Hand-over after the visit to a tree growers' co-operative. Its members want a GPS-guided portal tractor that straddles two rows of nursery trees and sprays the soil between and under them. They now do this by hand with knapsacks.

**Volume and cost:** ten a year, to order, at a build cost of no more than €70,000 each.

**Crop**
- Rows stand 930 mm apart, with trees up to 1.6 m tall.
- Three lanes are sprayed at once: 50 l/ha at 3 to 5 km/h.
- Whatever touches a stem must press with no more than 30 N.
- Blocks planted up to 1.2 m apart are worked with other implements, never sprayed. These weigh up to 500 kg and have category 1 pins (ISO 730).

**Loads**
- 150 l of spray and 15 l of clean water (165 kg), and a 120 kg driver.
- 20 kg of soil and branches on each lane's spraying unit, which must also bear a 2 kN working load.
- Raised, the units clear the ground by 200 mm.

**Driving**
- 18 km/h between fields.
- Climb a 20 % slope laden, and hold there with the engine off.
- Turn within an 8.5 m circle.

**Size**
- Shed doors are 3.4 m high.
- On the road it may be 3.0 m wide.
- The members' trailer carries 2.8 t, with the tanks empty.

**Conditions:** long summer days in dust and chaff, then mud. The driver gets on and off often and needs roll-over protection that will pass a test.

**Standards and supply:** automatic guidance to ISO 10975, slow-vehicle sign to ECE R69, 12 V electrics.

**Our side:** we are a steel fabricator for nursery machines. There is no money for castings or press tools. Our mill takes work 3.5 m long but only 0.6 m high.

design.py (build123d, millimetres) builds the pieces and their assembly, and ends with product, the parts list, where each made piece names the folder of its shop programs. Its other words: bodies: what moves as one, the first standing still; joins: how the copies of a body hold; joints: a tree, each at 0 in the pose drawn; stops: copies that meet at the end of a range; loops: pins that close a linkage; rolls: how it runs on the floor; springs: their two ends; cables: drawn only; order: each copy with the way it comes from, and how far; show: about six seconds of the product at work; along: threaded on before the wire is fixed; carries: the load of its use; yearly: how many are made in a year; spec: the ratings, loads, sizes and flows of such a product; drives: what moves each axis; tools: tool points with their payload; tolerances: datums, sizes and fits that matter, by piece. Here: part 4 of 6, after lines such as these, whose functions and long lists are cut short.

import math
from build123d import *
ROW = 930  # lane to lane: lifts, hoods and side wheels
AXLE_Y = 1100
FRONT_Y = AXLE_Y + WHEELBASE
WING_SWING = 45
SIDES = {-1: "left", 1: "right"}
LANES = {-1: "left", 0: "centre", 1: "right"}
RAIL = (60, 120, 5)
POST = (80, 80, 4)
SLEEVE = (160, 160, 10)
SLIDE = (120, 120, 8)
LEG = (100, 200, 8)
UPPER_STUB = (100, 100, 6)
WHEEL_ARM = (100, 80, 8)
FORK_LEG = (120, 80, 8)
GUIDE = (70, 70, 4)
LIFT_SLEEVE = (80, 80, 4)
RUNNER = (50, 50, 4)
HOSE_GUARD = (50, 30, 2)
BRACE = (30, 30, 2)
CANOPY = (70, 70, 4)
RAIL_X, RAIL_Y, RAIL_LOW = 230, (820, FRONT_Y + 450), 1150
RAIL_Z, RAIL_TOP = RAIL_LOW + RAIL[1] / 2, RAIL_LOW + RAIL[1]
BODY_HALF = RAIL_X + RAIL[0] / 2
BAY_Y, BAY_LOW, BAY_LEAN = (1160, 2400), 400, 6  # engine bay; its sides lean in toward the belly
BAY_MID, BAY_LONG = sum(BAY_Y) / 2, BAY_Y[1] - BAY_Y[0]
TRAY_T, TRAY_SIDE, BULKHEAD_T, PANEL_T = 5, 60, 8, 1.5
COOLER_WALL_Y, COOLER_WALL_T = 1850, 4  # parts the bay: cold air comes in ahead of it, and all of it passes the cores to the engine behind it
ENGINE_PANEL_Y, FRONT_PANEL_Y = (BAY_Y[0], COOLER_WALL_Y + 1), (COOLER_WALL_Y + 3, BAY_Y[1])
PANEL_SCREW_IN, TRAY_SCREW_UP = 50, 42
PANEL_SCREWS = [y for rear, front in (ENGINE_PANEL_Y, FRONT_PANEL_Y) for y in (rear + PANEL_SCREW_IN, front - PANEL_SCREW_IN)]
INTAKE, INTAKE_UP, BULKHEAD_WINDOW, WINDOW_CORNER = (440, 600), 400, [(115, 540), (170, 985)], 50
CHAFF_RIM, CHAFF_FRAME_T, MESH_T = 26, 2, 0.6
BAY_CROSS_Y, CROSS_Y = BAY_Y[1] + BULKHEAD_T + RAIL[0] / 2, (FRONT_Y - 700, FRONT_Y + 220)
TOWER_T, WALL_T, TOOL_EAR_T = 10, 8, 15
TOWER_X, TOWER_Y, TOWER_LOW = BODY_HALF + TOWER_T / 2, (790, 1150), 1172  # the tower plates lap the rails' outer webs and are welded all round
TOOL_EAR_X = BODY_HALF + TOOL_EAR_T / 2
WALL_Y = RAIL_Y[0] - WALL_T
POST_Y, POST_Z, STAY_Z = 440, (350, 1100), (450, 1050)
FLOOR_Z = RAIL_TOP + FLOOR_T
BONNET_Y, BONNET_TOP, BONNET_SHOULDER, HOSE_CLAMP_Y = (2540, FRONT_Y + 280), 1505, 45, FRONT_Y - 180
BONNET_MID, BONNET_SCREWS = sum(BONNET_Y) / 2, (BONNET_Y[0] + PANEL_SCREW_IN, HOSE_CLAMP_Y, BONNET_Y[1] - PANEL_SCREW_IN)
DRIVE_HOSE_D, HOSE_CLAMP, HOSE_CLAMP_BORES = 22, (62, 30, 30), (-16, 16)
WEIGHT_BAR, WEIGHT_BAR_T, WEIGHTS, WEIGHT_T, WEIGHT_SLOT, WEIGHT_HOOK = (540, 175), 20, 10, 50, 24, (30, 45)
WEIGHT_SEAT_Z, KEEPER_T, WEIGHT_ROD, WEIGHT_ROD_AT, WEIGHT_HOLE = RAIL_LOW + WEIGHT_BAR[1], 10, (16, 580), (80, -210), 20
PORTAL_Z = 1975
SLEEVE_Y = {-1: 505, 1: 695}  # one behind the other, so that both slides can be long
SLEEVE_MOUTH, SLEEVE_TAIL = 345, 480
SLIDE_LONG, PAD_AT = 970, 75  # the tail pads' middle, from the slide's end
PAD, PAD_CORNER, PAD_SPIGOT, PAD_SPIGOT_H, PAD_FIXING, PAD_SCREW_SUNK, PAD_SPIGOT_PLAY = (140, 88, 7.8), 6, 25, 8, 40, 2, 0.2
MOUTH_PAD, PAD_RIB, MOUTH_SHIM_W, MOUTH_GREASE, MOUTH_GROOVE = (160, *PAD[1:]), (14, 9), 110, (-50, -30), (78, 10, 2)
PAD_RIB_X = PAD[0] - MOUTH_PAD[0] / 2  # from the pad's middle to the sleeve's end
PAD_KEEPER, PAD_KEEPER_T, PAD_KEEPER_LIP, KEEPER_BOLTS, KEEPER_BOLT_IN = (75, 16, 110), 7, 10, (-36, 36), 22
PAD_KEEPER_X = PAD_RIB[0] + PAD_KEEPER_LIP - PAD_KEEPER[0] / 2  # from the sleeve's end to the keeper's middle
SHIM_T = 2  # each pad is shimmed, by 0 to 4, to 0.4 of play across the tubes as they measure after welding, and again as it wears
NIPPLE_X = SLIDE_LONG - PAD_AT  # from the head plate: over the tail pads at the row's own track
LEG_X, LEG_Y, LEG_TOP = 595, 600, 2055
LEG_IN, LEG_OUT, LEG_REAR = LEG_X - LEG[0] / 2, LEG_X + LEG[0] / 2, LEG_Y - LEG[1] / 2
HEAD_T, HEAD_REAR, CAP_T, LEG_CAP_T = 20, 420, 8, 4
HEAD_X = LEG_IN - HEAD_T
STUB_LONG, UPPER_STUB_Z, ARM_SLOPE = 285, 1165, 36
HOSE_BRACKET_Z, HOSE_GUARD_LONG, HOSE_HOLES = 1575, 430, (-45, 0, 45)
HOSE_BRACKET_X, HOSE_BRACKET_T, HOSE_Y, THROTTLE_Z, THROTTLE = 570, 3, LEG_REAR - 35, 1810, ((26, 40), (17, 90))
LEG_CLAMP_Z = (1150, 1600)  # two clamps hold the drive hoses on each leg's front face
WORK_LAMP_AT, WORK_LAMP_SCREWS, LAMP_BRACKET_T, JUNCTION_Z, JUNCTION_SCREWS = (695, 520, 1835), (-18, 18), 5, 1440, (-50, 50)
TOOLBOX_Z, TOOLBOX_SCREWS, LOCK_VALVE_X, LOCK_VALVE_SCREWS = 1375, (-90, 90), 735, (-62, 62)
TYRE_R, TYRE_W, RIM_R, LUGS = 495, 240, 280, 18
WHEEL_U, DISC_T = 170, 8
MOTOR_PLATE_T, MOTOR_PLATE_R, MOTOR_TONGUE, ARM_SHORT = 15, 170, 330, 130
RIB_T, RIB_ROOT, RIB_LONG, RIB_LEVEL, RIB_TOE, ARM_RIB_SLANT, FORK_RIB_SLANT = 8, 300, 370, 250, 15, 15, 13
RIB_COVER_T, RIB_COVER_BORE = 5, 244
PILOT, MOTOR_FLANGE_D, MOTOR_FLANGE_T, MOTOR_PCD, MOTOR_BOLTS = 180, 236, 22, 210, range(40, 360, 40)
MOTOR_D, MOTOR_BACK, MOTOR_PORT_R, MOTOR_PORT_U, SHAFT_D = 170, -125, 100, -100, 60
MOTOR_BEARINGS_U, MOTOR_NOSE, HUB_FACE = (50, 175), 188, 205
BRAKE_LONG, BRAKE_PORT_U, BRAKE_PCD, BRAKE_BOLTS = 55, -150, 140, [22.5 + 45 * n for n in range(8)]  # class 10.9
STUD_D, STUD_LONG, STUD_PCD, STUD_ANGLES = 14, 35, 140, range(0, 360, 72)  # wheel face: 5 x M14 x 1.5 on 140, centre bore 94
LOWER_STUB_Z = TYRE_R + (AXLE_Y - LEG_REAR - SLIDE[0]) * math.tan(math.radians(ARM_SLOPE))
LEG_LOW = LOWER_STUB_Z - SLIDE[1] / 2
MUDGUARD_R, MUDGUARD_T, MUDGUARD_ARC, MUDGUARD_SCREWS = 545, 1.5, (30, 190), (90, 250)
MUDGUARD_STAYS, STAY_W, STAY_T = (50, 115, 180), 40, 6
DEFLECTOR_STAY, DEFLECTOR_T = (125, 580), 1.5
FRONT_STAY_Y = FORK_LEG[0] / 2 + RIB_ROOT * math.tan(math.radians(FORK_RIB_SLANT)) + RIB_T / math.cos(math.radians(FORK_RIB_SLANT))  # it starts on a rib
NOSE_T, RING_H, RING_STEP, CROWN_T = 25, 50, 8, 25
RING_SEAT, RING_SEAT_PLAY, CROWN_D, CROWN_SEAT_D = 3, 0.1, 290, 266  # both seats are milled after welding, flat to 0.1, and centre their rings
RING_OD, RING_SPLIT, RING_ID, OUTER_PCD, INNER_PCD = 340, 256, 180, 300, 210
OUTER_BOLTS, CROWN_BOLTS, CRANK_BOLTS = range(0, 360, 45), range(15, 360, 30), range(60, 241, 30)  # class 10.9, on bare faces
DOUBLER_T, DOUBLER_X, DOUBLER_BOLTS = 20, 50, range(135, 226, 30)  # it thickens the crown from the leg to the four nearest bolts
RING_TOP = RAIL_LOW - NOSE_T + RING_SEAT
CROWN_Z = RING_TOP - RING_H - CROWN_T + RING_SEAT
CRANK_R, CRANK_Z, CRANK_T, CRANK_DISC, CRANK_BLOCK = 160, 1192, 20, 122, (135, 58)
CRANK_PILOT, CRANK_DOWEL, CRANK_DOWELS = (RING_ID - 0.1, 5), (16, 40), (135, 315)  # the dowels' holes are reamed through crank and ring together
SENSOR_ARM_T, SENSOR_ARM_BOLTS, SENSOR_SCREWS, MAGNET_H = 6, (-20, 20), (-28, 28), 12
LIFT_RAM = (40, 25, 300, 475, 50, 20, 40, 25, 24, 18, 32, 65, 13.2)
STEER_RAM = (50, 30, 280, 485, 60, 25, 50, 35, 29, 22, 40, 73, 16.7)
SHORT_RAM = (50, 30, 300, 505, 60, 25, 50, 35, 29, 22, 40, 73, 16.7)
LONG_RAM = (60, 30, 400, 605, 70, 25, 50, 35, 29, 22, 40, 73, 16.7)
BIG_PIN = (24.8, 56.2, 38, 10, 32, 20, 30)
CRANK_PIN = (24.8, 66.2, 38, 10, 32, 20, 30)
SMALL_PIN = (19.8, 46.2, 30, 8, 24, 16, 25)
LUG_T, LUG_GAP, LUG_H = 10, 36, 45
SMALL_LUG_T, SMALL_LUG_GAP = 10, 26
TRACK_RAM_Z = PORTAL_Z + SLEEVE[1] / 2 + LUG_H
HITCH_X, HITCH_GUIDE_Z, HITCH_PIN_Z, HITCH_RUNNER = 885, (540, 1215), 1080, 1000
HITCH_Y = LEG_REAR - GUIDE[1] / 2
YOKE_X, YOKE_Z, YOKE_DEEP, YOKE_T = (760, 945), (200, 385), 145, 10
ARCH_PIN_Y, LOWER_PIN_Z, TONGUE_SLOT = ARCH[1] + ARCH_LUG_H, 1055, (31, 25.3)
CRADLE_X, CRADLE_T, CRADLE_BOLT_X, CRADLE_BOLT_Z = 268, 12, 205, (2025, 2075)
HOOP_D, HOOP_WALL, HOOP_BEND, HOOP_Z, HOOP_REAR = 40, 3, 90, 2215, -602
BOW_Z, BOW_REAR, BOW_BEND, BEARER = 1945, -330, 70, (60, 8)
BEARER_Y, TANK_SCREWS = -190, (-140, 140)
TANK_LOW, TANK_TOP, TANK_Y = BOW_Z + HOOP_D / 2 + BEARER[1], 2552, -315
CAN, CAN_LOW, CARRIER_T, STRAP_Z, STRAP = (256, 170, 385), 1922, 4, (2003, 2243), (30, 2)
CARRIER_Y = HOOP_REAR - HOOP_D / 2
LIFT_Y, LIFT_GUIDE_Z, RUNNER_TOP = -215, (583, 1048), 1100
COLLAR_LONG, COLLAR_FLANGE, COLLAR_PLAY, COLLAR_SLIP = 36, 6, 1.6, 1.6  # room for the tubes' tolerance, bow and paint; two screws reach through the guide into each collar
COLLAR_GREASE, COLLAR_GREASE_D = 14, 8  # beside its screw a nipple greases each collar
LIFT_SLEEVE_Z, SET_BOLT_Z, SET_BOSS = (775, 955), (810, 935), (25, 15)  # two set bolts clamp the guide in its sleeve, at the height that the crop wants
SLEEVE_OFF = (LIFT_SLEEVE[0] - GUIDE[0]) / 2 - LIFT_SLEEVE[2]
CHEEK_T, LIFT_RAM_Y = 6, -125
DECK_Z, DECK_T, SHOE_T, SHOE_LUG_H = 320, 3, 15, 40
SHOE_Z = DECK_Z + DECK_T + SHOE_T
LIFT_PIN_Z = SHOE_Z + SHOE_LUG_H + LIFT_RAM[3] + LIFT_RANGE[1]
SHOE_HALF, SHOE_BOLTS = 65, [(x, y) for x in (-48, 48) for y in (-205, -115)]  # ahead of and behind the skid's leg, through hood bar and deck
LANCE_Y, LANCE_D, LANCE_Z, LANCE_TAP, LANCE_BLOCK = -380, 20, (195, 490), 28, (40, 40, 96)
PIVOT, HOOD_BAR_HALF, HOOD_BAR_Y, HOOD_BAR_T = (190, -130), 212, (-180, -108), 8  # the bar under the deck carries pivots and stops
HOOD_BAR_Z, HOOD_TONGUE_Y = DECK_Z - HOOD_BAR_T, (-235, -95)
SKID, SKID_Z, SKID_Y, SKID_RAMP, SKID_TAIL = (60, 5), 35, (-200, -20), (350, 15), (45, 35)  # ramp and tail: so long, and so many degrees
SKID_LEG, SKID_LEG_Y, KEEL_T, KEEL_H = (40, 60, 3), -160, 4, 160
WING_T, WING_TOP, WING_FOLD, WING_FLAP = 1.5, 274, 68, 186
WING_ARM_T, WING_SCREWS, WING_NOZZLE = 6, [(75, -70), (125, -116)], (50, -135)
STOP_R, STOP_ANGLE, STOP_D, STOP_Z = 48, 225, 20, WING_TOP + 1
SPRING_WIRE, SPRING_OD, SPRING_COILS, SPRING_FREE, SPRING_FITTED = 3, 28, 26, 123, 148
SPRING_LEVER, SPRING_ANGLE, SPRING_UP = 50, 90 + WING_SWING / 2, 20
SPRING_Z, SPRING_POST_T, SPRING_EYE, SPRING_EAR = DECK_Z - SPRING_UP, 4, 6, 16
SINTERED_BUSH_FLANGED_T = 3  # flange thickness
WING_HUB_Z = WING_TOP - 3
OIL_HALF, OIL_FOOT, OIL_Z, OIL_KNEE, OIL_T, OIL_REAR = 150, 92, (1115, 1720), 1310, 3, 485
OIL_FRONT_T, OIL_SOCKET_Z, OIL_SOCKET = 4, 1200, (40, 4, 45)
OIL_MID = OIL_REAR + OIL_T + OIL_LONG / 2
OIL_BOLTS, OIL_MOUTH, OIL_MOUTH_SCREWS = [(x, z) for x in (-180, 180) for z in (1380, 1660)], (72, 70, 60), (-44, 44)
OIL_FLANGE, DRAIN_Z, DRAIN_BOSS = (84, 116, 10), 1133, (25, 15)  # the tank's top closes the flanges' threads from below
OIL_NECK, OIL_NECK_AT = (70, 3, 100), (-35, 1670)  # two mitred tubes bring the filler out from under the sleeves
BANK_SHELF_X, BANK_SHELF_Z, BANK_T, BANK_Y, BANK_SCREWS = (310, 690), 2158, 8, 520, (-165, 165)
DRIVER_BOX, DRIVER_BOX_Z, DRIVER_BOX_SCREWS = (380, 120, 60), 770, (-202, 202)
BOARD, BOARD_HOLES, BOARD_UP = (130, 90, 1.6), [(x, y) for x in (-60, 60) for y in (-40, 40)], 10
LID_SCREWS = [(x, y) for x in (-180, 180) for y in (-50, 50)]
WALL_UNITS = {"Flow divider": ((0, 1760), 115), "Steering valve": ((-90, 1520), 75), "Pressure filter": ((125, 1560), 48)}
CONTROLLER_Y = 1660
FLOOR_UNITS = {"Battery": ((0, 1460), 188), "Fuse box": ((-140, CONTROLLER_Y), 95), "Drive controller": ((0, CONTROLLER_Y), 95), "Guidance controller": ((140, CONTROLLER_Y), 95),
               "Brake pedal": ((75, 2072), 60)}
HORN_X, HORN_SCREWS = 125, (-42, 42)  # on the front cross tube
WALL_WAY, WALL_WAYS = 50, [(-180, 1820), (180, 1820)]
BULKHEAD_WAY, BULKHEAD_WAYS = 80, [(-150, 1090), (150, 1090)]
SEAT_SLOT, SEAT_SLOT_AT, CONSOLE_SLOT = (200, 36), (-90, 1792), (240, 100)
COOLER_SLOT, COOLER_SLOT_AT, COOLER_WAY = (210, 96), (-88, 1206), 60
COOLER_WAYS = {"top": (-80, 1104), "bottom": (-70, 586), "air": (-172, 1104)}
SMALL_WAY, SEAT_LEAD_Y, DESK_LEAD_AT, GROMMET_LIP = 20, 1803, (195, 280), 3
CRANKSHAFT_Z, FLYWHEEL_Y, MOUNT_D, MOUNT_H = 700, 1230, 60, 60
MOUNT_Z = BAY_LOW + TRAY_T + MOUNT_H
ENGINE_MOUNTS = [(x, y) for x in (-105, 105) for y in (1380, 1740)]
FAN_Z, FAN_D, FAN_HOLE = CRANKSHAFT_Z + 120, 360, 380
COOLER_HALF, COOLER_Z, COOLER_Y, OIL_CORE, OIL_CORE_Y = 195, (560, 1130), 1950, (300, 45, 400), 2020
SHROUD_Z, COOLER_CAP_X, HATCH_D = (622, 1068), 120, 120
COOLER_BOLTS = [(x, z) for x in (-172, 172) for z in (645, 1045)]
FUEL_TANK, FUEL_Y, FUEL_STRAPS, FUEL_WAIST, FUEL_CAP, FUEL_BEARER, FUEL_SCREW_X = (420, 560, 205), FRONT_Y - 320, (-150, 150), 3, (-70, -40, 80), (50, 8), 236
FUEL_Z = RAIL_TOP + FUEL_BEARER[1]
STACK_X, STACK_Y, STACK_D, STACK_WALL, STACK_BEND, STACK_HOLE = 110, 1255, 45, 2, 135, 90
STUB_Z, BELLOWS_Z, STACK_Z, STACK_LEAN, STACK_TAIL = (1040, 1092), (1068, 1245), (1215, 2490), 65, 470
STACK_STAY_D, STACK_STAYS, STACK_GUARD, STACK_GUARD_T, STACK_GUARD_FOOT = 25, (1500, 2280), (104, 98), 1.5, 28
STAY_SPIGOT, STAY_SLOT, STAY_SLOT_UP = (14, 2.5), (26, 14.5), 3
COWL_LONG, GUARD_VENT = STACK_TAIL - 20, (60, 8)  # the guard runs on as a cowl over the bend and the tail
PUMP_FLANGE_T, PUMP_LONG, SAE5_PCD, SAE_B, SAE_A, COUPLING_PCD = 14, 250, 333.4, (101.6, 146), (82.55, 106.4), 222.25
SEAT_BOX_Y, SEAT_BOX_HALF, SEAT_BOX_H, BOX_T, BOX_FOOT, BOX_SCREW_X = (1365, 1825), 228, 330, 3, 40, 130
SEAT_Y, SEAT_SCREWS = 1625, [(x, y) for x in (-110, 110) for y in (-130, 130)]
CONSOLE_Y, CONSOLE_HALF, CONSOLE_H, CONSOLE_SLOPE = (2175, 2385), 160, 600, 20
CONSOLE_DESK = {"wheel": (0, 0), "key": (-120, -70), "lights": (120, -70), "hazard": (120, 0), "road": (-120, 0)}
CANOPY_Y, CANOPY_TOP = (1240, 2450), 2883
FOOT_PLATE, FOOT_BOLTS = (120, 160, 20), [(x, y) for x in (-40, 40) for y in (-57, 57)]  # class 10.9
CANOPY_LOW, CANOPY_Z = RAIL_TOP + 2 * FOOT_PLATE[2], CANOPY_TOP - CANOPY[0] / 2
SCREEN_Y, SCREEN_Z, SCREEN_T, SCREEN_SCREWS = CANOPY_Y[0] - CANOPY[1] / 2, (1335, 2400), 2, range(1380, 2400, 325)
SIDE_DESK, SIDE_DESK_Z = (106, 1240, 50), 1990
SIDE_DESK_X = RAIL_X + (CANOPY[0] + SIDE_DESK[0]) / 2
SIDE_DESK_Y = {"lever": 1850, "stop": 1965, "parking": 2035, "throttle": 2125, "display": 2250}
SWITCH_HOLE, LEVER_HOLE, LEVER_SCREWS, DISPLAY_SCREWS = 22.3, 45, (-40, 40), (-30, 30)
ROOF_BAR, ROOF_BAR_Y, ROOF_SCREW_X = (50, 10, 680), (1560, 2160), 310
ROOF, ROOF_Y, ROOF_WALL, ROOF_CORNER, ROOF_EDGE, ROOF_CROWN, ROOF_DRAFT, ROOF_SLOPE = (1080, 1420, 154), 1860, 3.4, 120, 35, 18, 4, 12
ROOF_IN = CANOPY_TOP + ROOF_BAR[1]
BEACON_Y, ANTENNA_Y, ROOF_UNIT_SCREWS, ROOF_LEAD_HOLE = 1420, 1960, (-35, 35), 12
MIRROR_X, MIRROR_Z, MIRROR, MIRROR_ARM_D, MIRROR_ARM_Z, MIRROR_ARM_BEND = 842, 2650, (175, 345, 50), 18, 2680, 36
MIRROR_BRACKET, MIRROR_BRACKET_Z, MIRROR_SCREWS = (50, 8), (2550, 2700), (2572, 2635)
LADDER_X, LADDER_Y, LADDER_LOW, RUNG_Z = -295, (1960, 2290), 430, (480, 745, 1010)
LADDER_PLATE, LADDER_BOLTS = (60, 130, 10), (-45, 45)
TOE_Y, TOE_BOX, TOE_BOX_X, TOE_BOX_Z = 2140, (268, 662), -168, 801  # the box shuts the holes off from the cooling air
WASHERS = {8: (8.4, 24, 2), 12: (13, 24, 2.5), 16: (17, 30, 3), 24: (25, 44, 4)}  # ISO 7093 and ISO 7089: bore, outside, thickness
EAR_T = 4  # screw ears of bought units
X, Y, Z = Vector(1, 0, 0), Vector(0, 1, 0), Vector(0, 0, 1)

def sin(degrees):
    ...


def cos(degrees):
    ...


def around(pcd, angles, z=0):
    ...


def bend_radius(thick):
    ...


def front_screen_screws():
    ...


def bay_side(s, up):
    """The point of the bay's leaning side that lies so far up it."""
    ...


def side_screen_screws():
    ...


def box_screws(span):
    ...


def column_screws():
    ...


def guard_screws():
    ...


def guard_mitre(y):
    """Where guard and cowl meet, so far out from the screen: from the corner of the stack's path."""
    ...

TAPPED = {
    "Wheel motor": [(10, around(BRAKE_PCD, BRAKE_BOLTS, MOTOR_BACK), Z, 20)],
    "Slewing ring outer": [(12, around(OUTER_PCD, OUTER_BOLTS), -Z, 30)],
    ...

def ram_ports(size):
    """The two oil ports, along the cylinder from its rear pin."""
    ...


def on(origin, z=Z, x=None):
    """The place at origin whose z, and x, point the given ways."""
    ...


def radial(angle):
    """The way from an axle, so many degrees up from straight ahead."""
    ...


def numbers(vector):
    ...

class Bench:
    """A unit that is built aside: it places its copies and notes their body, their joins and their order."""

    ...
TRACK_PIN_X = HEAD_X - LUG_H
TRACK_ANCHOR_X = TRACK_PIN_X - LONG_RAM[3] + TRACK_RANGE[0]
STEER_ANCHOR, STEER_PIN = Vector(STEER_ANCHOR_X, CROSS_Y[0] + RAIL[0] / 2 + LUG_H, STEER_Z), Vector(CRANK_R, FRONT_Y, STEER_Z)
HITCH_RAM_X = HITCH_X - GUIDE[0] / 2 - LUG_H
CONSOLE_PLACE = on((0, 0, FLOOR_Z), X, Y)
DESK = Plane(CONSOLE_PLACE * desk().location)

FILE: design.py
AXLES = {s: Plane(on((s * (ROW - WHEEL_U), AXLE_Y, TYRE_R), s * X, radial(180 - ARM_SLOPE))) for s in SIDES} | {0: Plane(on((-WHEEL_U, FRONT_Y, TYRE_R), X, Z))}
WHEELS = {-1: "left wheel", 0: "front wheel", 1: "right wheel"}
motors, rams, tyres, springs, stops = {}, {}, {}, [], []


def centre_frame():
    """MAG-welded, then painted."""
    b = Bench("centre frame")
    wall = b.put("Tower wall", on((0, RAIL_Y[0], 0), -Y))
    rails = [b.put("Floor rail", on((s * RAIL_X, RAIL_Y[0], RAIL_Z), Y, s * X), Y, weld=wall) for s in SIDES]
    crosses = [b.put("Cross tube", on((RAIL[0] / 2 - RAIL_X, y, RAIL_Z), X, Y), Z, 130, weld=rails) for y in CROSS_Y]
    b.put("Cross tube", on((RAIL[0] / 2 - RAIL_X, BAY_CROSS_Y, RAIL_Z), X, Y), Z, 130, weld=rails)
    b.lugs("Ram lug", STEER_ANCHOR - Y * LUG_H, Y, Z, LUG_T, LUG_GAP, crosses[0])
    b.put("Nose plate", (0, FRONT_Y, RAIL_LOW - NOSE_T), -Z, weld=rails + crosses[1:])
    bar = b.put("Weight bar", on((0, RAIL_Y[1], WEIGHT_SEAT_Z - WEIGHT_BAR[1] / 2), Y), Y, weld=rails)
    b.put("Weight keeper", on((-KEEPER_T / 2, RAIL_Y[1], WEIGHT_SEAT_Z), X), -Z, 140, weld=bar)
    towers = []
    for s, rail in zip(SIDES, rails):
        towers.append(b.put("Tower plate", on((s * TOWER_X - TOWER_T / 2, 0, 0), X), s * X, weld=[rail, wall]))
    sleeves = {s: b.put("Sleeve", on((s * SLEEVE_MOUTH, SLEEVE_Y[s], PORTAL_Z), -s * X), Z, 220, weld=towers) for s in SIDES}
    for s in SIDES:
        b.lugs("Ram lug", (s * TRACK_ANCHOR_X, SLEEVE_Y[s], TRACK_RAM_Z - LUG_H), Z, Y, LUG_T, LUG_GAP, sleeves[s])
        b.put("Tool ear", on((s * TOOL_EAR_X - TOOL_EAR_T / 2, 0, 0), X), -Y, weld=sleeves[-1])
    b.put("Bank shelf", on((sum(BANK_SHELF_X) / 2, BANK_Y, 0), X), Z, weld=sleeves[-1])
    ends = [b.put("Bulkhead", on((0, y, 0), -Y), -Z, weld=rails) for y in (BAY_Y[0], BAY_Y[1] + BULKHEAD_T)]
    parting = b.put("Cooler wall", on((0, COOLER_WALL_Y + COOLER_WALL_T, 0), -Y), -Z, 140, weld=rails)
    b.put("Belly tray", on((0, BAY_MID, 0), -Y), -Z, 100, weld=ends + [parting])
    stays = [b.put("Post stay", on((0, POST_Y + POST[1] / 2, z), Y), -Y, weld=ends[0]) for z in STAY_Z]
    post = b.put("Rear post", (0, POST_Y, POST_Z[0]), -Y, weld=stays)
    b.put("Post cap", (0, POST_Y, POST_Z[1]), Z, weld=post)
    b.put("Tool tongue", on((-TOOL_EAR_T / 2, POST_Y - POST[1] / 2, LOWER_PIN_Z), X, Z), -Y, weld=post)
    for s, tower in zip(SIDES, towers):
        b.put("Rear guard", on((0, POST_Y, 0), Z, s * X), s * X, weld=[tower, post])
    for s, rail in zip(SIDES, rails):
        b.step([b.copy("Canopy pad", (s * RAIL_X, y, RAIL_TOP), weld=rail) for y in CANOPY_Y], Z)
    b.put("Floor", (0, 0, RAIL_TOP), Z, weld=rails)
    return b


def rubber_edges(t):
    t.step([t.copy("Wall grommet", on((x, WALL_Y, z), Y)) for x, z in WALL_WAYS], Y, 400)
    t.step([t.copy("Bulkhead grommet", on((x, BAY_Y[1], z), Y)) for x, z in BULKHEAD_WAYS], Y)
    t.step([t.copy("Cooler grommet", on((x, COOLER_WALL_Y, z), Y)) for x, z in COOLER_WAYS.values()], Y)
    t.put("Cooler edging", on((COOLER_SLOT_AT[0], COOLER_WALL_Y, COOLER_SLOT_AT[1]), Y), Y)
    t.put("Harness edging", (*SEAT_SLOT_AT, RAIL_TOP), Z)
    t.put("Console edging", (0, sum(CONSOLE_Y) / 2, RAIL_TOP), Z)
    t.put("Floor plug", (COOLER_CAP_X, COOLER_Y, RAIL_TOP), Z)
    t.put("Tray plug", on((0, COOLER_Y, BAY_LOW + TRAY_T), -Z), -Z)


def wheel_carrier(b, k, arm):
    """The motor plate on its arm, with its ribs and the stays of mudguard and deflector."""
    axle = AXLES[k]
    out, at = axle.z_dir, axle.from_local_coords
    (wide, deep, _), slant = (WHEEL_ARM, ARM_RIB_SLANT) if k else (FORK_LEG, FORK_RIB_SLANT)
    carrier = b.put("Motor plate", axle.location, out, weld=arm)
    ribs = []
    for s in SIDES:
        along = axle.y_dir * (s * sin(slant)) - axle.x_dir * cos(slant)
        across = out.cross(along)
        ribs.append(b.put("Motor rib", on(at((RIB_ROOT, s * wide / 2)) - across * RIB_T * (s > 0), across, along), -out, 100, weld=[carrier, arm]))
    b.put("Rib cover", axle.offset(-deep - RIB_COVER_T).location, -out, weld=ribs + [arm])
    for a in MUDGUARD_STAYS:
        b.put("Mudguard stay", on(axle.origin, out.cross(radial(a)), out), out, weld=carrier)
    beside = axle.origin - out * RUNNER[0] / 2
    if k:
        stay = b.put("Deflector stay", on(beside + Y * DEFLECTOR_STAY[0], Y), -out, weld=carrier)
    else:
        stay = b.put("Front deflector stay", on(beside + Y * FRONT_STAY_Y, Y, Z), Y, weld=[carrier, ribs[0]])
    brace = b.put("Deflector brace", on(axle.origin + Y * (DEFLECTOR_STAY[1] - BRACE[0] / 2 - 5), out), out, weld=stay)
    b.put("Deflector", axle.origin + out * WHEEL_U, Y, 120, weld=[stay, brace])


def wheel(b, k):
    """Motor with its brake, wheel and mudguard."""
    axle, body = AXLES[k], WHEELS[k]
    out, at = axle.z_dir, axle.from_local_coords
    along = lambda u: axle.offset(u).location
    motors[k] = b.step([b.copy("Wheel motor", along(0)), b.copy("Motor shaft", along(0), body)], -out, 260)
    b.bolts("M12x40", [at(p) for p in around(MOTOR_PCD, MOTOR_BOLTS, -MOTOR_FLANGE_T)], -out)
    b.put("Wheel brake", along(0), -out)
    b.bolts("M10x70", [at(p) for p in around(BRAKE_PCD, BRAKE_BOLTS, MOTOR_BACK - BRAKE_LONG)], -out)
    tyres[k] = b.step([b.copy(piece, along(WHEEL_U), body) for piece in (("Left tyre", "Left rim") if k < 0 else ("Tyre", "Rim"))], out, 360)[0]
    b.step([b.copy("Wheel nut", on(at(p), out), body) for p in around(STUD_PCD, STUD_ANGLES, HUB_FACE + DISC_T)], out, 32)
    b.put(("Left", "Front", "Right")[k + 1] + " mudguard", on(axle.origin, X), out, 420)
    for a in MUDGUARD_STAYS:
        b.bolts("M8x10", [axle.origin + out * u + radial(a) * (MUDGUARD_R + MUDGUARD_T) for u in MUDGUARD_SCREWS], radial(a))


def collars(b, x, y, span, hand=1):
    """hand."""
    heights = (span[0] + COLLAR_LONG / 2, span[1] - COLLAR_LONG / 2)
    for z, way in zip(span, (-Z, Z)):
        b.put("Guide collar", on((x, y, z), -way), way)
    for s in SIDES:
        b.bolts("M4x8", [(x + s * GUIDE[0] / 2, y, z) for z in heights], s * X, kind="Cap screw")
    b.step([b.copy("Grease nipple", on((x + hand * GUIDE[0] / 2, y + hand * COLLAR_GREASE, z), hand * X, hand * Y)) for z in heights], hand * X, 8)


def hitch_port(s, n):
    """The mouth of port n of a hitch cylinder."""
    return Vector(s * (HITCH_RAM_X - SHORT_RAM[4] / 2 - 10), HITCH_Y, HITCH_PIN_Z - ram_ports(SHORT_RAM)[n])


def side_leg(s):
    side, out = SIDES[s], s * X
    b = Bench(side + " leg", side + " leg")
    leg = b.put(side.title() + " leg", (s * LEG_X, LEG_Y, LEG_LOW))
    for z, way in ((LEG_LOW, -Z), (LEG_TOP, Z)):
        b.put("Leg cap", on((s * LEG_X, LEG_Y, z), way), way, weld=leg)
    head = b.put("Head plate", on((s * (LEG_IN - HEAD_T / 2) - HEAD_T / 2, LEG_Y, 0), X), -out, weld=leg)
    tail = Vector(s * (HEAD_X - SLIDE_LONG), SLEEVE_Y[s], PORTAL_Z)
    slide = b.put("Slide", on(tail, out), -out, weld=head)
    b.put("Gusset", on((s * HEAD_X, SLEEVE_Y[s] - s * LUG_T / 2, PORTAL_Z - SLIDE[1] / 2), s * Y, -out), -Z, weld=[head, slide])
    b.lugs("Ram lug", (s * HEAD_X, SLEEVE_Y[s], TRACK_RAM_Z), -out, Y, LUG_T, LUG_GAP, head)
    stubs = []
    for piece, cap, section, z in (("Upper stub", "Tube cap", UPPER_STUB, UPPER_STUB_Z), ("Lower stub", "Stub cap", SLIDE, LOWER_STUB_Z)):
        root = Vector(s * LEG_OUT, LEG_REAR + section[0] / 2, z)
        stubs.append(b.put(piece, on(root, out, Z), out, weld=leg))
        b.put(cap, on(root + out * STUB_LONG, out), out, weld=stubs[-1])
    axle = AXLES[s]
    arm = b.put("Wheel arm", on(axle.origin - out * WHEEL_ARM[1] / 2 + axle.x_dir * ARM_SHORT, axle.x_dir, radial(90 - ARM_SLOPE)), Y, weld=stubs[1])
    wheel_carrier(b, s, arm)
    guide = b.put("Hitch guide", on((s * HITCH_X, HITCH_Y, HITCH_GUIDE_Z[0]), Z, out), -Y, weld=stubs)
    b.lugs("Ram lug", (s * (HITCH_X - GUIDE[0] / 2), HITCH_Y, HITCH_PIN_Z), -out, Y, LUG_T, LUG_GAP, guide)
    bracket = b.put("Hose bracket", on((s * HOSE_BRACKET_X, LEG_REAR, HOSE_BRACKET_Z), X), -Y, weld=leg)
    guard = b.put("Hose guard", (s * HEAD_X, HEAD_REAR - HOSE_GUARD[1] / 2, HOSE_BRACKET_Z), -Y, weld=[bracket, head])
    x, y, z = WORK_LAMP_AT
    b.put("Lamp bracket", on((s * x, y + (s - 1) * LAMP_BRACKET_T / 2, z), -s * Y, out), out, weld=leg)

    for way in (Y, Z, -Y, -Z):
        seat = tail + out * PAD_AT + way * SLIDE[0] / 2
        b.put("Pad shim", on(seat, way, out), way, 15)
        b.put("Wear pad", on(seat + way * SHIM_T, way, out), way, 15)
        b.put("Pad screw", on(seat + out * PAD_FIXING + way * (SHIM_T + PAD[2] - PAD_SCREW_SUNK), way), way, 20)
        seat = Vector(s * (SLEEVE_MOUTH - PAD_RIB_X), SLEEVE_Y[s], PORTAL_Z) + way * (SLEEVE[0] / 2 - SLEEVE[2])  # these ride in on the greased slide, until their ribs meet the sleeve
        b.put("Mouth pad", on(seat - way * SHIM_T, -way, out), way, 15, "tractor")
        b.put("Mouth shim", on(seat, -way, out), way, 15, "tractor")
    b.put("Tube plug", (s * HEAD_X, HEAD_REAR - HOSE_GUARD[1] / 2, HOSE_BRACKET_Z + HOSE_GUARD_LONG), Z, 20, press=guard)
    b.step([b.copy("Small grommet", (s * (HOSE_BRACKET_X + x), HOSE_Y, HOSE_BRACKET_Z - HOSE_BRACKET_T)) for x in HOSE_HOLES[1:]], Z)
    wheel(b, s)
    b.put("Work lamp", on((s * x, y, z), Y), Y)
    b.bolts("M6x12", [(s * x, y - LAMP_BRACKET_T, z + dz) for dz in WORK_LAMP_SCREWS], -Y)
    b.eared("Lock valve", on((s * LOCK_VALVE_X, LEG_REAR + UPPER_STUB[0] / 2, UPPER_STUB_Z + UPPER_STUB[1] / 2)), LOCK_VALVE_SCREWS[1], "M6x10")
    if s > 0:
        b.eared("Junction box", on((LEG_X, LEG_REAR, JUNCTION_Z), -Y, Z), JUNCTION_SCREWS[1], "M6x12")
    else:
        b.eared("Toolbox", on((-LEG_OUT, LEG_Y, TOOLBOX_Z), -X, Z), TOOLBOX_SCREWS[1], "M8x12")
    for high in LEG_CLAMP_Z:
        clamp = Vector(s * LEG_X, LEG_Y + LEG[1] / 2, high)
        b.put("Hose clamp", on(clamp, Y, X), Y)
        b.bolts("M6x40", [clamp + Y * HOSE_CLAMP[2]], Y)

    collars(b, s * HITCH_X, HITCH_Y, HITCH_GUIDE_Z, s)
    h = Bench(side + " hitch", side + " hitch")
    yoke = h.put("Hitch yoke", on((s * sum(YOKE_X) / 2, HITCH_Y, YOKE_Z[1]), -s * Y, out))
    runner = h.put("Hitch runner", (s * HITCH_X, HITCH_Y, YOKE_Z[1]), Z, weld=yoke)
    h.put("Runner cap", (s * HITCH_X, HITCH_Y, YOKE_Z[1] + HITCH_RUNNER), Z, weld=runner)
    h.lugs("Ram lug", (s * HITCH_RAM_X, HITCH_Y, YOKE_Z[1]), Z, Y, LUG_T, LUG_GAP, yoke)
    b.fit(h, -Z, 860)
    rear, front = (s * HITCH_RAM_X, HITCH_Y, HITCH_PIN_Z), (s * HITCH_RAM_X, HITCH_Y, YOKE_Z[1] + LUG_H)
    rams[h.body] = b.ram("Hitch cylinder", SHORT_RAM, rear, front, -out, -out, 260, b.body, h.body)
    b.pin(BIG_PIN, rear, -Y)
    b.pin(BIG_PIN, front, -Y, h.body)
    b.step([b.copy("Port elbow", on(hitch_port(s, n), -out, Z)) for n in (0, 1)], -out, 14)
    return b


def track(t, s):
    """The leg slides into its sleeve; then come the mouth pads' keepers, the grease nipples and the cylinder."""
    out, body = s * X, SIDES[s] + " leg"
    t.fit(side_leg(s), out, 860)
    for way in (Y, Z, -Y, -Z):
        face = Vector(0, SLEEVE_Y[s], PORTAL_Z) + way * SLEEVE[0] / 2
        across, top = way.cross(out), face + way * PAD_KEEPER_T
        t.put("Pad keeper", on(top + out * (SLEEVE_MOUTH + PAD_KEEPER_X) - way * PAD_KEEPER[1] / 2, -across, out), out if way.Z >= 0 else way, 60)
        t.bolts("M10x16", [top + out * (SLEEVE_MOUTH - KEEPER_BOLT_IN) + across * at for at in KEEPER_BOLTS], way, travel=16.5)
        t.put("Grease nipple", on(face + out * (SLEEVE_MOUTH - PAD_RIB_X + MOUTH_GREASE[0]) - across * MOUTH_GREASE[1], way, across if way.Z else -Z), way, 8)
        t.put("Grease nipple", on(face + out * (HEAD_X - NIPPLE_X), way, Y if way.Z else -Z), way, 8)
    rear, front = ((s * x, SLEEVE_Y[s], TRACK_RAM_Z) for x in (TRACK_ANCHOR_X, TRACK_PIN_X))
    rams[body] = t.ram("Track cylinder", LONG_RAM, rear, front, Z, Z, 120, "tractor", body)
    t.pin(BIG_PIN, rear, s * Y)
    t.pin(BIG_PIN, front, s * Y, body)


def front_end(t):
    """Slewing ring, fork, crank, steering cylinder and angle sensor."""
    centre = Vector(0, FRONT_Y, 0)
    ring = lambda pcd, angles, z: [centre + Vector(p) for p in around(pcd, angles, z)]
    b = Bench("fork", "fork")
    crown = b.put("Fork crown", centre + Z * CROWN_Z)
    doubler = b.put("Crown doubler", centre + Z * (CROWN_Z - DOUBLER_T), -Z, weld=crown)
    leg = b.put("Fork leg", on((-WHEEL_U - FORK_LEG[1] / 2, FRONT_Y, TYRE_R + ARM_SHORT), Z, Y), -Z, weld=[crown, doubler])
    wheel_carrier(b, 0, leg)
    b.step([b.copy("Slewing ring outer", centre + Z * RING_TOP, "tractor"), b.copy("Slewing ring inner", centre + Z * RING_TOP)], Z)
    b.bolts("M12x45", ring(INNER_PCD, [a for a in CROWN_BOLTS if a not in DOUBLER_BOLTS], CROWN_Z), -Z)
    b.bolts("M12x65", ring(INNER_PCD, DOUBLER_BOLTS, CROWN_Z - DOUBLER_T), -Z)
    wheel(b, 0)
    t.fit(b, [-Z * 2 * RING_SEAT, -X * 700])
    t.bolts("M12x45", ring(OUTER_PCD, OUTER_BOLTS, RAIL_LOW), Z)
    spacer_ring = t.put("Crank ring", centre + Z * (RING_TOP - RING_STEP), Z, 160, "fork")
    c = Bench("crank", "fork")
    crank = c.put("Crank", centre + Z * CRANK_Z)
    block = c.put("Crank block", centre + Vector(*CRANK_BLOCK, CRANK_Z + CRANK_T), Z, weld=crank)
    c.put("Crank top", centre + Z * (CRANK_Z + CRANK_T + LUG_GAP), Z, weld=block)
    c.put("Sensor magnet", centre + Z * (CRANK_Z + CRANK_T), Z)
    along = (STEER_PIN - STEER_ANCHOR).normalized()
    rams["steering"] = c.ram("Steering cylinder", STEER_RAM, STEER_ANCHOR, STEER_PIN, Z.cross(along), -Y, 200, "steering barrel", "steering rod")
    c.pin(CRANK_PIN, STEER_PIN - Z * (CRANK_T - LUG_T) / 2, Z)
    t.fit(c, [Y * 60, Z * 140])
    t.step([t.copy("Crank dowel", p, "fork", press=[crank, spacer_ring]) for p in ring(INNER_PCD, CRANK_DOWELS, CRANK_Z + CRANK_T - CRANK_DOWEL[1])], Z)
    t.bolts("M12x110", ring(INNER_PCD, CRANK_BOLTS, CRANK_Z + CRANK_T), Z, "fork")
    t.pin(BIG_PIN, STEER_ANCHOR, Z)
    t.put("Sensor arm", centre + Z * RAIL_TOP, Z)
    t.bolts("M6x12", [(x, CROSS_Y[1], RAIL_TOP + SENSOR_ARM_T) for x in SENSOR_ARM_BOLTS], Z)
    t.eared("Angle sensor", Pos(centre + Z * (RAIL_TOP + SENSOR_ARM_T)), SENSOR_SCREWS[1], "M6x10", 80)
    t.eared("Horn", Pos(HORN_X, CROSS_Y[1], RAIL_TOP), HORN_SCREWS[1], "M6x10")

def power_unit(t):
    """Cooler and engine go in from the right, the engine on its mounts; the pumps follow from behind."""
    t.step([t.copy("Cooler", (0, COOLER_Y, 0)), t.copy("Oil core", (0, 0, 0))], [Y * 10, X * 520])
    t.bolts("M8x16", [(x, COOLER_WALL_Y, z) for x, z in COOLER_BOLTS], -Y)
    flywheel = Vector(0, FLYWHEEL_Y, CRANKSHAFT_Z)
    e = Bench("engine")
    parts = [e.copy(piece, flywheel) for piece in ("Engine", "Starter", "Alternator", "Fan belt", "Air cleaner", "Silencer")]
    silencer = parts[-1]
    e.step(parts + [e.copy("Engine fan", on((0, FLYWHEEL_Y + 600, FAN_Z), Y))])
    e.put("Coupling", flywheel, -Y)
    e.bolts("M8x20", [flywheel + Vector(p) - Y * 10 for p in TAPPED["Engine"][2][1]], -Y)
    e.put("Pump flange", flywheel, -Y)
    e.bolts("M10x30", [flywheel + Vector(p) - Y * PUMP_FLANGE_T for p in TAPPED["Engine"][1][1]], -Y)
    e.step([e.copy("Rubber mount", (x, y, MOUNT_Z)) for x, y in ENGINE_MOUNTS], -Z, 20)
    t.fit(e, [-Y * 30, Z * (TRAY_SIDE - 4), X * 520])
    t.bolts("M10x20", [(x, y, BAY_LOW) for x, y in ENGINE_MOUNTS], -Z)
    face = flywheel - Y * PUMP_FLANGE_T
    t.put("Drive pump", face, [-Y * 140, X * 400])
    t.bolts("M12x30", [face + Vector(s * SAE_B[1] / 2, -16, 0) for s in SIDES], -Y)
    t.put("Gear pump", face - Y * PUMP_LONG, [-Y * 20, X * 400])
    t.bolts("M10x25", [face + Vector(0, -PUMP_LONG - 12, s * SAE_A[1] / 2) for s in SIDES], -Y)
    return t.put("Exhaust bellows", (STACK_X, STACK_Y, BELLOWS_Z[0]), Z, 240, clamp=silencer)


def fuel_tank(t):
    t.step([t.copy("Fuel bearer", (0, FUEL_Y + y, RAIL_TOP)) for y in FUEL_STRAPS], Z)
    t.put("Fuel tank", (0, FUEL_Y, FUEL_Z), Z)
    t.step([t.copy("Fuel strap", on((0, FUEL_Y + y, FUEL_Z), -Y)) for y in FUEL_STRAPS], Z, 220)
    t.bolts("M6x16", [(s * FUEL_SCREW_X, FUEL_Y + y, FUEL_Z + STRAP[1]) for s in SIDES for y in FUEL_STRAPS], Z)


def oil_system(t):
    b = Bench("oil tank")  # seam-welded and leak-tested
    back = b.put("Oil tank back", on((0, WALL_Y, 0), -Y))
    halves = []
    for s in SIDES:
        halves.append(b.put("Oil tank half", on((0, OIL_MID, 0), -s * Y, s * X), -Y, weld=[back] + halves))
    end = b.put("Oil tank end", on((0, OIL_REAR + OIL_T, 0), -Y), -Y, weld=halves)
    filler = Vector(OIL_NECK_AT[0], OIL_REAR - OIL_NECK[2], OIL_NECK_AT[1] + OIL_NECK[2])
    neck = b.put("Oil neck", on((OIL_NECK_AT[0], OIL_REAR, OIL_NECK_AT[1]), -Y, -Z), -Y, weld=end)
    neck = b.put("Oil neck", on(filler, -Z, -Y), Z, weld=neck)
    b.put("Oil socket", on((0, WALL_Y, OIL_SOCKET_Z), Y), Y, weld=back)
    b.put("Drain boss", on((0, WALL_Y, DRAIN_Z), Y), Y, weld=back)
    mouths = [Vector(s * OIL_MOUTH[0], OIL_MID - s * OIL_MOUTH[1], OIL_Z[1]) for s in SIDES]
    mouths.append(filler)
    for mouth, under in zip(mouths, halves + [neck]):
        b.put("Oil flange", mouth, Z, weld=under)
    for mouth, piece in zip(mouths, ("Level switch", "Return filter", "Oil filler")):
        b.eared(piece, on(mouth + Z * OIL_FLANGE[2], Z, Y), OIL_MOUTH_SCREWS[1], "M6x12", 130)
    b.put("Drain plug", on((0, WALL_Y + DRAIN_BOSS[1], DRAIN_Z), Y), Y, 15)
    t.fit(b, -Y, 760)
    t.bolts("M8x12", [(x, WALL_Y - OIL_FRONT_T, z) for x, z in OIL_BOLTS], -Y)
    for piece, ((x, z), reach) in WALL_UNITS.items():
        t.eared(piece, on((x, RAIL_Y[0], z), Y, -X), reach, "M8x10", 380)
    shelf = Vector(sum(BANK_SHELF_X) / 2, BANK_Y, BANK_SHELF_Z + BANK_T)
    t.step([t.copy("Valve bank", shelf), t.copy("Valve coils", shelf)], Z)
    t.bolts("M8x12", [shelf + Vector(x, 0, EAR_T) for x in BANK_SCREWS], Z)


def driver_box(t):
    plane = Plane(on((POST[0] / 2, POST_Y, DRIVER_BOX_Z), X, Z))
    t.eared("Driver box", plane.location, DRIVER_BOX_SCREWS[1], "M6x10", 300, 300)
    t.put("Driver board", plane.offset(BOARD_UP).location, X)
    t.bolts("M3x6", [plane.from_local_coords((x, y, BOARD_UP + BOARD[2])) for x, y in BOARD_HOLES], X, kind="Cap screw", travel=300)
    t.put("Driver box lid", plane.offset(DRIVER_BOX[2] - 4).location, X)
    t.bolts("M4x12", [plane.from_local_coords((x, y, DRIVER_BOX[2])) for x, y in LID_SCREWS], X, kind="Cap screw")


def welded_box(name, half, front=None):
    b = Bench(name.lower())
    shell = [b.put(name, CONSOLE_PLACE)]
    if front:
        shell.append(b.put(front, CONSOLE_PLACE, Y, weld=shell))
    for s in SIDES:
        b.put(name + " side", on((s * (half - 1.5 * BOX_T) - BOX_T / 2, 0, FLOOR_Z), X), s * X, weld=shell)
    return b


def switch(b, piece, spot, up):
    b.put(piece, on(spot, up), up)
    b.put("Panel nut", on(spot - up * BOX_T, -up), -up, 50)


def drivers_place(t):
    for piece, ((x, y), reach) in FLOOR_UNITS.items():
        t.eared(piece, on((x, y, FLOOR_Z), Z, Y if y == CONTROLLER_Y else X), reach, "M6x10")
    b = welded_box("Seat box", SEAT_BOX_HALF)
    top = Vector(0, SEAT_Y, FLOOR_Z + SEAT_BOX_H)
    b.put("Small grommet", (0, SEAT_LEAD_Y, top.Z), Z)
    b.put("Small grommet", on((DESK_LEAD_AT[0], SEAT_BOX_Y[0], FLOOR_Z + DESK_LEAD_AT[1]), -Y), -Y)
    b.put("Seat", top + Z * BOX_T, Z)
    b.bolts("M8x16", [top + Vector(x, y) for x, y in SEAT_SCREWS], -Z)
    t.fit(b, Z, 260)

    b = welded_box("Console", CONSOLE_HALF, "Console front")
    up, spot = DESK.z_dir, lambda unit: DESK.from_local_coords(CONSOLE_DESK[unit])
    for piece, unit in (("Key switch", "key"), ("Panel switch", "lights"), ("Panel switch", "hazard"), ("Panel switch", "road")):
        switch(b, piece, spot(unit), up)
    b.step([b.copy(piece, on(spot("wheel"), up)) for piece in ("Steering unit", "Column encoder")] + [b.copy("Steering wheel", on(spot("wheel"), up), "steering wheel")], up, 220)
    b.bolts("M8x20", [DESK.from_local_coords((*p, 6)) for p in column_screws()], up)
    b.nuts("M8", [DESK.from_local_coords((*p, -BOX_T)) for p in column_screws()], -up)
    t.fit(b, Z)
    for x, y in box_screws(SEAT_BOX_Y) + box_screws(CONSOLE_Y):
        t.bolts("M6x10", [(x, y, FLOOR_Z + BOX_T)], Z)

    b, under = Bench("ladder"), RAIL_TOP - LADDER_PLATE[2]
    stiles = [b.put("Ladder stile", (LADDER_X, LADDER_Y[0], LADDER_LOW))]
    rungs = [b.put("Ladder rung", on((LADDER_X, sum(LADDER_Y) / 2, z), -Y), Y, weld=stiles) for z in RUNG_Z]
    stiles.append(b.put("Ladder stile", (LADDER_X, LADDER_Y[1], LADDER_LOW), Y, weld=rungs))
    for y, stile in zip(LADDER_Y, stiles):
        b.put("Ladder plate", (LADDER_X, y, under), Z, weld=stile)
    t.fit(b, -X)
    bolts = [y + dy for y in LADDER_Y for dy in LADDER_BOLTS]
    t.bolts("M10x30", [(LADDER_X, y, FLOOR_Z) for y in bolts], Z)
    t.nuts("M10", [(LADDER_X, y, under) for y in bolts], -Z)


def canopy(t, bellows):
    """The roll-over frame is welded and fitted out on the floor, and lowered over the seat; its stack enters the bellows."""
    b, posts, rails, beams = Bench("canopy"), {}, [], []
    for s in SIDES:
        rails.append(b.put("Canopy rail", on((s * RAIL_X, CANOPY_Y[0], CANOPY_Z), Y, Z), X if beams else None, weld=beams))
        for piece, y, out in zip(("Rear canopy post", "Front canopy post"), CANOPY_Y, (-Y, Y)):
            posts[s, y] = b.put(piece, on((s * RAIL_X, y, CANOPY_LOW), Z, out), -Z, weld=rails[-1:] + beams[y == CANOPY_Y[1]:][:1])
            b.put("Foot plate", (s * RAIL_X, y, CANOPY_LOW - FOOT_PLATE[2]), -Z, weld=posts[s, y])
        beams = beams or [b.put("Canopy beam", on((CANOPY[1] / 2 - RAIL_X, y, CANOPY_Z), X), X, weld=[rails[0], posts[s, y]]) for y in CANOPY_Y]
    b.step([b.copy("Roof bar", (0, y, CANOPY_TOP), weld=rails) for y in ROOF_BAR_Y], Z)
    b.put("Grab rail", (-RAIL_X, CANOPY_Y[1] - CANOPY[0] / 2, 0), -Y, weld=posts[-1, CANOPY_Y[1]])
    b.put("Side desk", on((SIDE_DESK_X, sum(CANOPY_Y) / 2, SIDE_DESK_Z), -Y), X, weld=[posts[1, y] for y in CANOPY_Y])

    spot = lambda unit: Vector(SIDE_DESK_X, SIDE_DESK_Y[unit], SIDE_DESK_Z)
    switch(b, "Stop button", spot("stop"), Z)
    switch(b, "Panel switch", spot("parking"), Z)
    for piece, unit, along, screws in (("Drive lever", "lever", Y, LEVER_SCREWS), ("Hand throttle", "throttle", Y, LEVER_SCREWS), ("Display", "display", X, DISPLAY_SCREWS)):
        b.eared(piece, on(spot(unit), Z, along), screws[1], "M6x16")
        b.nuts("M6", [spot(unit) + along * at - Z * BOX_T for at in screws], -Z)

    back = SCREEN_Y - SCREEN_T
    b.put("Hose screen", on((0, SCREEN_Y, 0), -Y), -Y)
    b.bolts("M6x8", [(s * RAIL_X, back, z) for s in SIDES for z in SCREEN_SCREWS], -Y)
    x = Bench("stack")  # TIG-welded
    stack = x.put("Exhaust stack", (STACK_X, STACK_Y, 0), clamp=bellows)
    x.step([x.copy(piece, on((STACK_X, SCREEN_Y, z), Y), weld=stack) for piece, z in zip(("Stack stay", "Sliding stay"), STACK_STAYS)], -Y)
    b.fit(x, Y, 500)
    spigot = Vector(STACK_X, SCREEN_Y - STAY_SPIGOT[1], STACK_STAYS[1])
    b.put("Stay washer", on(spigot, -Y), -Y)
    b.bolts("M8x20", [(STACK_X, back, STACK_STAYS[0]), spigot - Y * WASHERS[8][2]], -Y)
    g, tail = Bench("stack guard"), radial(90 + STACK_LEAN)
    guard = g.put("Stack guard", (STACK_X, SCREEN_Y, 0))
    middle = (COWL_LONG - guard_mitre(STACK_GUARD[1] - bend_radius(STACK_GUARD_T))) / 2
    g.put("Stack cowl", on(Vector(STACK_X, STACK_Y, STACK_Z[1]) + tail * middle - radial(STACK_LEAN) * (STACK_Y - SCREEN_Y), tail), tail, weld=guard)
    b.fit(g, Y, 520)
    b.bolts("M6x12", [(x, back, z) for x, z in guard_screws()], -Y)
    b.nuts("M6", [(x, SCREEN_Y + STACK_GUARD_T, z) for x, z in guard_screws()], Y)
    t.fit(b, Z, 1100)
    for s, at in posts:
        for x, y in FOOT_BOLTS:
            t.bolts("M14x40", [(s * RAIL_X + x, at + y, CANOPY_LOW)], Z, travel=70)

    for s, side in SIDES.items():
        m, face = Bench(side + " mirror"), Vector(s * (RAIL_X + CANOPY[1] / 2), CANOPY_Y[1])
        bracket = m.put("Mirror bracket", on(face, s * X, s * Y))
        arm = m.put("Mirror arm", on((0, CANOPY_Y[1], 0), Z, s * X), s * X, weld=bracket)
        place = on((s * MIRROR_X, CANOPY_Y[1], MIRROR_Z), -Y)
        m.step([m.copy("Mirror", place, clamp=arm), m.copy("Mirror glass", place)], -Z, 90)
        t.fit(m, s * X)
        t.bolts("M6x16", [face + Vector(s * MIRROR_BRACKET[1], 0, z) for z in MIRROR_SCREWS], s * X)
    r, top = Bench("roof"), ROOF_IN + ROOF_WALL
    r.put("Roof", (0, ROOF_Y, top - ROOF[2]))
    r.step([r.copy("Beacon base", (0, BEACON_Y, top)), r.copy("Beacon", (0, BEACON_Y, top))], Z)
    r.put("GPS antenna", (0, ANTENNA_Y, top), Z)
    r.bolts("M6x12", [(x, y, ROOF_IN) for x in ROOF_UNIT_SCREWS for y in (BEACON_Y, ANTENNA_Y)], -Z)
    t.fit(r, Z, 180)
    screws = [Vector(s * ROOF_SCREW_X, y, top) for s in SIDES for y in ROOF_BAR_Y]
    t.step([t.copy("Roof washer", p) for p in screws], Z, 10)
    t.bolts("M8x16", [p + Z * WASHERS[8][2] for p in screws], Z)


def screened_panel():
    b = Bench("intake panel")
    x, z = bay_side(1, INTAKE_UP)
    side = Plane(on((x, sum(FRONT_PANEL_Y) / 2, z), Vector(cos(BAY_LEAN), 0, -sin(BAY_LEAN)), Y))
    b.put("Intake panel", on((0, sum(FRONT_PANEL_Y) / 2, 0), -Y))
    b.put("Side mesh", side.offset(PANEL_T).location, side.z_dir)
    b.put("Side screen frame", side.offset(PANEL_T + MESH_T).location, side.z_dir)
    b.bolts("M6x16", [side.from_local_coords((*p, PANEL_T + MESH_T + CHAFF_FRAME_T)) for p in side_screen_screws()], side.z_dir)
    b.nuts("M6", [side.from_local_coords(p) for p in side_screen_screws()], -side.z_dir)
    return b


def boxed_panel():
    b = Bench("step panel")
    sheet = b.put("Step panel", on((0, sum(FRONT_PANEL_Y) / 2, 0), Y, -X))
    b.put("Toe box", on((TOE_BOX_X, TOE_Y, TOE_BOX_Z), X), X, weld=sheet)
    return b


def panels(t):
    for s, front in zip(SIDES, (boxed_panel, screened_panel)):
        out = Vector(s * cos(BAY_LEAN), 0, -sin(BAY_LEAN))
        x, z = bay_side(s, TRAY_SCREW_UP)
        t.put("Side panel", on((0, sum(ENGINE_PANEL_Y) / 2, 0), -s * Y, s * X), s * X)
        t.fit(front(), s * X, 120)
        t.bolts("M6x8", [(s * (BODY_HALF + PANEL_T), y, RAIL_Z) for y in PANEL_SCREWS], s * X)
        t.bolts("M6x8", [Vector(x, y, z) + out * PANEL_T for y in PANEL_SCREWS], out)
    face = BAY_Y[1] + BULKHEAD_T
    t.put("Front mesh", on((0, face, 0), Y, -X), Y)
    t.put("Front screen frame", on((0, face + MESH_T, 0), Y, -X), Y)
    t.bolts("M6x10", [(x, face + MESH_T + CHAFF_FRAME_T, z) for x, z in front_screen_screws()], Y)
    b = Bench("bonnet")
    shell = b.put("Bonnet", on((0, BONNET_MID, 0), -Y))
    for y, way in ((BONNET_Y[0] + 2 * PANEL_T, -Y), (BONNET_Y[1] - PANEL_T, Y)):
        b.put("Bonnet end", on((0, y, 0), -Y), way, weld=shell)
    t.fit(b, Z, 360)
    for s in SIDES:
        t.bolts("M6x8", [(s * (BODY_HALF + PANEL_T), y, RAIL_Z) for y in BONNET_SCREWS if y != HOSE_CLAMP_Y or s > 0], s * X)
    clamp = Vector(-BODY_HALF - PANEL_T, HOSE_CLAMP_Y, RAIL_Z)  # the front wheel's hoses hang free from here
    t.put("Hose clamp", on(clamp, -X, Z), -X)
    t.bolts("M6x40", [clamp - X * HOSE_CLAMP[2]], -X)


def front_weights(t):
    for s in SIDES:
        for n in range(WEIGHTS // 2):
            middle = s * (KEEPER_T / 2 + (n + 0.5) * WEIGHT_T)
            t.put("Front weight", on((middle - WEIGHT_T / 2, RAIL_Y[1], WEIGHT_SEAT_Z), X), Z, 360)
    rod, half = Vector(0, RAIL_Y[1] + WEIGHT_ROD_AT[0], WEIGHT_SEAT_Z + WEIGHT_ROD_AT[1]), (KEEPER_T + WEIGHTS * WEIGHT_T) / 2
    t.put("Weight rod", on(rod + X * WEIGHT_ROD[1] / 2, X), X, WEIGHT_ROD[1])
    for s in SIDES:
        t.put("Washer M16", on(rod + X * (s * half), s * X), s * X)
        t.put("Nut M16", on(rod + X * (s * (half + WASHERS[16][2])), s * X), s * X)


def hood(k):
    """The deck with its two sprung wings; all stainless, TIG-welded."""
    lane = LANES[k]
    b = Bench(lane + " hood", lane + " lift")
    deck = b.put("Deck", (k * ROW, 0, DECK_Z))
    bar = b.put("Hood bar", (k * ROW, 0, HOOD_BAR_Z), -Z, weld=deck)
    leg = b.put("Skid leg", (k * ROW, SKID_LEG_Y, SKID_Z + SKID[1]), -Z, weld=bar)
    keel = b.put("Skid keel", on((k * ROW - KEEL_T / 2, 0, 0), X), -Z, weld=leg)
    b.put("Skid", on((k * ROW, 0, 0), X), -Z, weld=[leg, keel])
    pivots = {s: Vector(k * ROW + s * PIVOT[0], PIVOT[1]) for s in SIDES}
    spot = lambda s, p, z: pivots[s] + Vector(s * p[0], p[1], z)
    on_arm = around(2 * SPRING_LEVER, [SPRING_ANGLE])[0]
    on_deck, stop, pins = (on_arm[0] - SPRING_FITTED, on_arm[1]), around(2 * STOP_R, [STOP_ANGLE])[0], {}
    for s in SIDES:
        pins[s] = b.put("Stop pin", spot(s, stop, HOOD_BAR_Z), -Z, weld=bar)
        b.put("Pivot pin", spot(s, (0, 0), HOOD_BAR_Z), -Z, weld=bar)
        b.put("Spring post", on(spot(s, on_deck, DECK_Z), s * Y, s * X), -Z, weld=deck)
    for s, side in SIDES.items():
        buffer = b.put("Stop buffer", spot(s, stop, STOP_Z), -Z, glue=pins[s])
        w = Bench(f"{lane} hood {side} wing", f"{lane} hood {side} wing")
        arm = w.put("Wing arm", on(spot(s, (0, 0), WING_TOP + WING_ARM_T * (s < 0)), s * Z, s * X))
        hub = w.put("Wing hub", spot(s, (0, 0), WING_HUB_Z), Z, weld=arm)
        pull = Vector(-s * sin(SPRING_ANGLE), cos(SPRING_ANGLE))
        w.put("Spring post", on(spot(s, on_arm, WING_TOP + WING_ARM_T), pull.cross(Z), pull), Z, weld=arm)
        w.put("Wing bush", on(spot(s, (0, 0), WING_HUB_Z), -Z), -Z, press=hub)
        w.put(side.title() + " wing", spot(s, (0, 0), WING_TOP - WING_T), -Z)
        w.bolts("M6x8", [spot(s, p, WING_TOP - WING_T) for p in WING_SCREWS], -Z)
        w.put("Wing nozzle", spot(s, WING_NOZZLE, WING_TOP - WING_T), -Z, 25)
        w.put("Nozzle nut", spot(s, WING_NOZZLE, WING_TOP), Z, 25)
        b.fit(w, -Z, 70)
        b.put("Washer M12", on(spot(s, (0, 0), WING_HUB_Z - SINTERED_BUSH_FLANGED_T), -Z), -Z, 25)
        b.nuts("M12", [spot(s, (0, 0), WING_HUB_Z - SINTERED_BUSH_FLANGED_T - WASHERS[12][2])], -Z)
        start, end = spot(s, on_deck, SPRING_Z), spot(s, on_arm, SPRING_Z)
        spring = b.put("Wing spring", on(start, s * X), [Y * 4, -Z * 200])
        springs.append({"copy": spring, "from": [b.body, numbers(start)], "to": [w.body, numbers(end)]})
        stops.extend({"joint": w.body, "at": at, "between": [arm, buffer]} for at in (0, WING_SWING))
    return b


def lift(k):
    x = k * ROW
    b = Bench(LANES[k] + " lift guide")
    guide = b.put("Lift guide", (x, LIFT_Y, LIFT_GUIDE_Z[0]))
    for start in (SMALL_LUG_GAP / 2, -SMALL_LUG_GAP / 2 - SMALL_LUG_T):
        b.put("Lift lug", on((x + start, 0, 0), X), Y, weld=guide)
    c, side = Bench(LANES[k] + " lift bracket"), x + SLEEVE_OFF + LIFT_SLEEVE[0] / 2
    sleeve = c.put("Lift sleeve", (x + SLEEVE_OFF, LIFT_Y, LIFT_SLEEVE_Z[0]))
    c.put("Lift cheek", on((side - LIFT_SLEEVE[0] - CHEEK_T, 0, 0), X), -X, weld=sleeve)
    cheek = c.put("Lift cheek", on((side, 0, 0), X), X, weld=sleeve)
    c.step([c.copy("Set boss", on((side + CHEEK_T, LIFT_Y, z), X), weld=cheek) for z in SET_BOLT_Z], X)
    b.fit(c, -Z, 420)
    for n, z in enumerate(SET_BOLT_Z, 1):
        setter = Bench(f"{LANES[k]} set bolt {n}")
        setter.bolts("M12x35", [(x + GUIDE[0] / 2 + 35, LIFT_Y, z)], X)
        setter.put("Set bolt nut", on((side + CHEEK_T + SET_BOSS[1], LIFT_Y, z), X), -X, 30)
        b.fit(setter, X, 30)
    collars(b, x, LIFT_Y, LIFT_GUIDE_Z)
    r = Bench(LANES[k] + " lift", LANES[k] + " lift")
    shoe = r.put("Shoe", (x, 0, SHOE_Z - SHOE_T))
    r.put("Lift runner", (x, LIFT_Y, SHOE_Z), Z, weld=shoe)
    r.lugs("Shoe lug", (x, LIFT_RAM_Y, SHOE_Z), Z, X, SMALL_LUG_T, SMALL_LUG_GAP, shoe)
    block = Vector(x, LANCE_Y, SHOE_Z + LANCE_BLOCK[1] / 2)
    r.put("Lance block", on(block, X), Z, weld=shoe)
    r.put("Lance", (x, LANCE_Y, LANCE_Z[0]), Z, 190)
    setter = Bench(LANES[k] + " lance screw", r.body)  # sets the nozzle's height
    setter.bolts("M8x20", [block - Y * (LANCE_D / 2 + 20)], -Y)
    setter.put("Jam nut", on(block - Y * LANCE_BLOCK[0] / 2, -Y), Y, 16)
    r.fit(setter, -Y, 12)
    r.step([r.copy(piece, (x, LANCE_Y, LANCE_Z[0])) for piece in ("Nozzle holder", "Nozzle cap")], -Z, 25)
    b.fit(r, -Z, 540)
    rear, front = (x, LIFT_RAM_Y, LIFT_PIN_Z), (x, LIFT_RAM_Y, SHOE_Z + SHOE_LUG_H)
    rams[r.body] = b.ram("Lift cylinder", LIFT_RAM, rear, front, Y, Y, 260, "tractor", r.body)
    b.pin(SMALL_PIN, rear, -X)
    b.pin(SMALL_PIN, front, -X, r.body)
    b.fit(hood(k), Y, 420)
    b.bolts("M8x25", [(x + dx, y, HOOD_BAR_Z) for dx, y in SHOE_BOLTS], -Z, r.body)
    return b


def cradle():
    b = Bench("cradle")
    hoop = b.put("Tank hoop", (0, 0, HOOP_Z))
    bows = [b.put("Cradle bow", (s * CRADLE_X, 0, 0), -Z, weld=hoop) for s in SIDES]
    for s, bow in zip(SIDES, bows):
        b.put("Cradle plate", on((0, (s - 1) * CRADLE_T / 2, 0), -s * Y, s * X), Y, weld=[hoop, bow])
    b.put("Tank bearer", (0, BEARER_Y, TANK_LOW - BEARER[1]), Z, weld=bows)
    carrier = b.put("Can carrier", on((0, CARRIER_Y - CARRIER_T, 0), Y, -X), -Y, weld=hoop)
    for z in STRAP_Z:
        b.put("Can strap", (0, CARRIER_Y, z), -Y, weld=carrier)
    return b, carrier
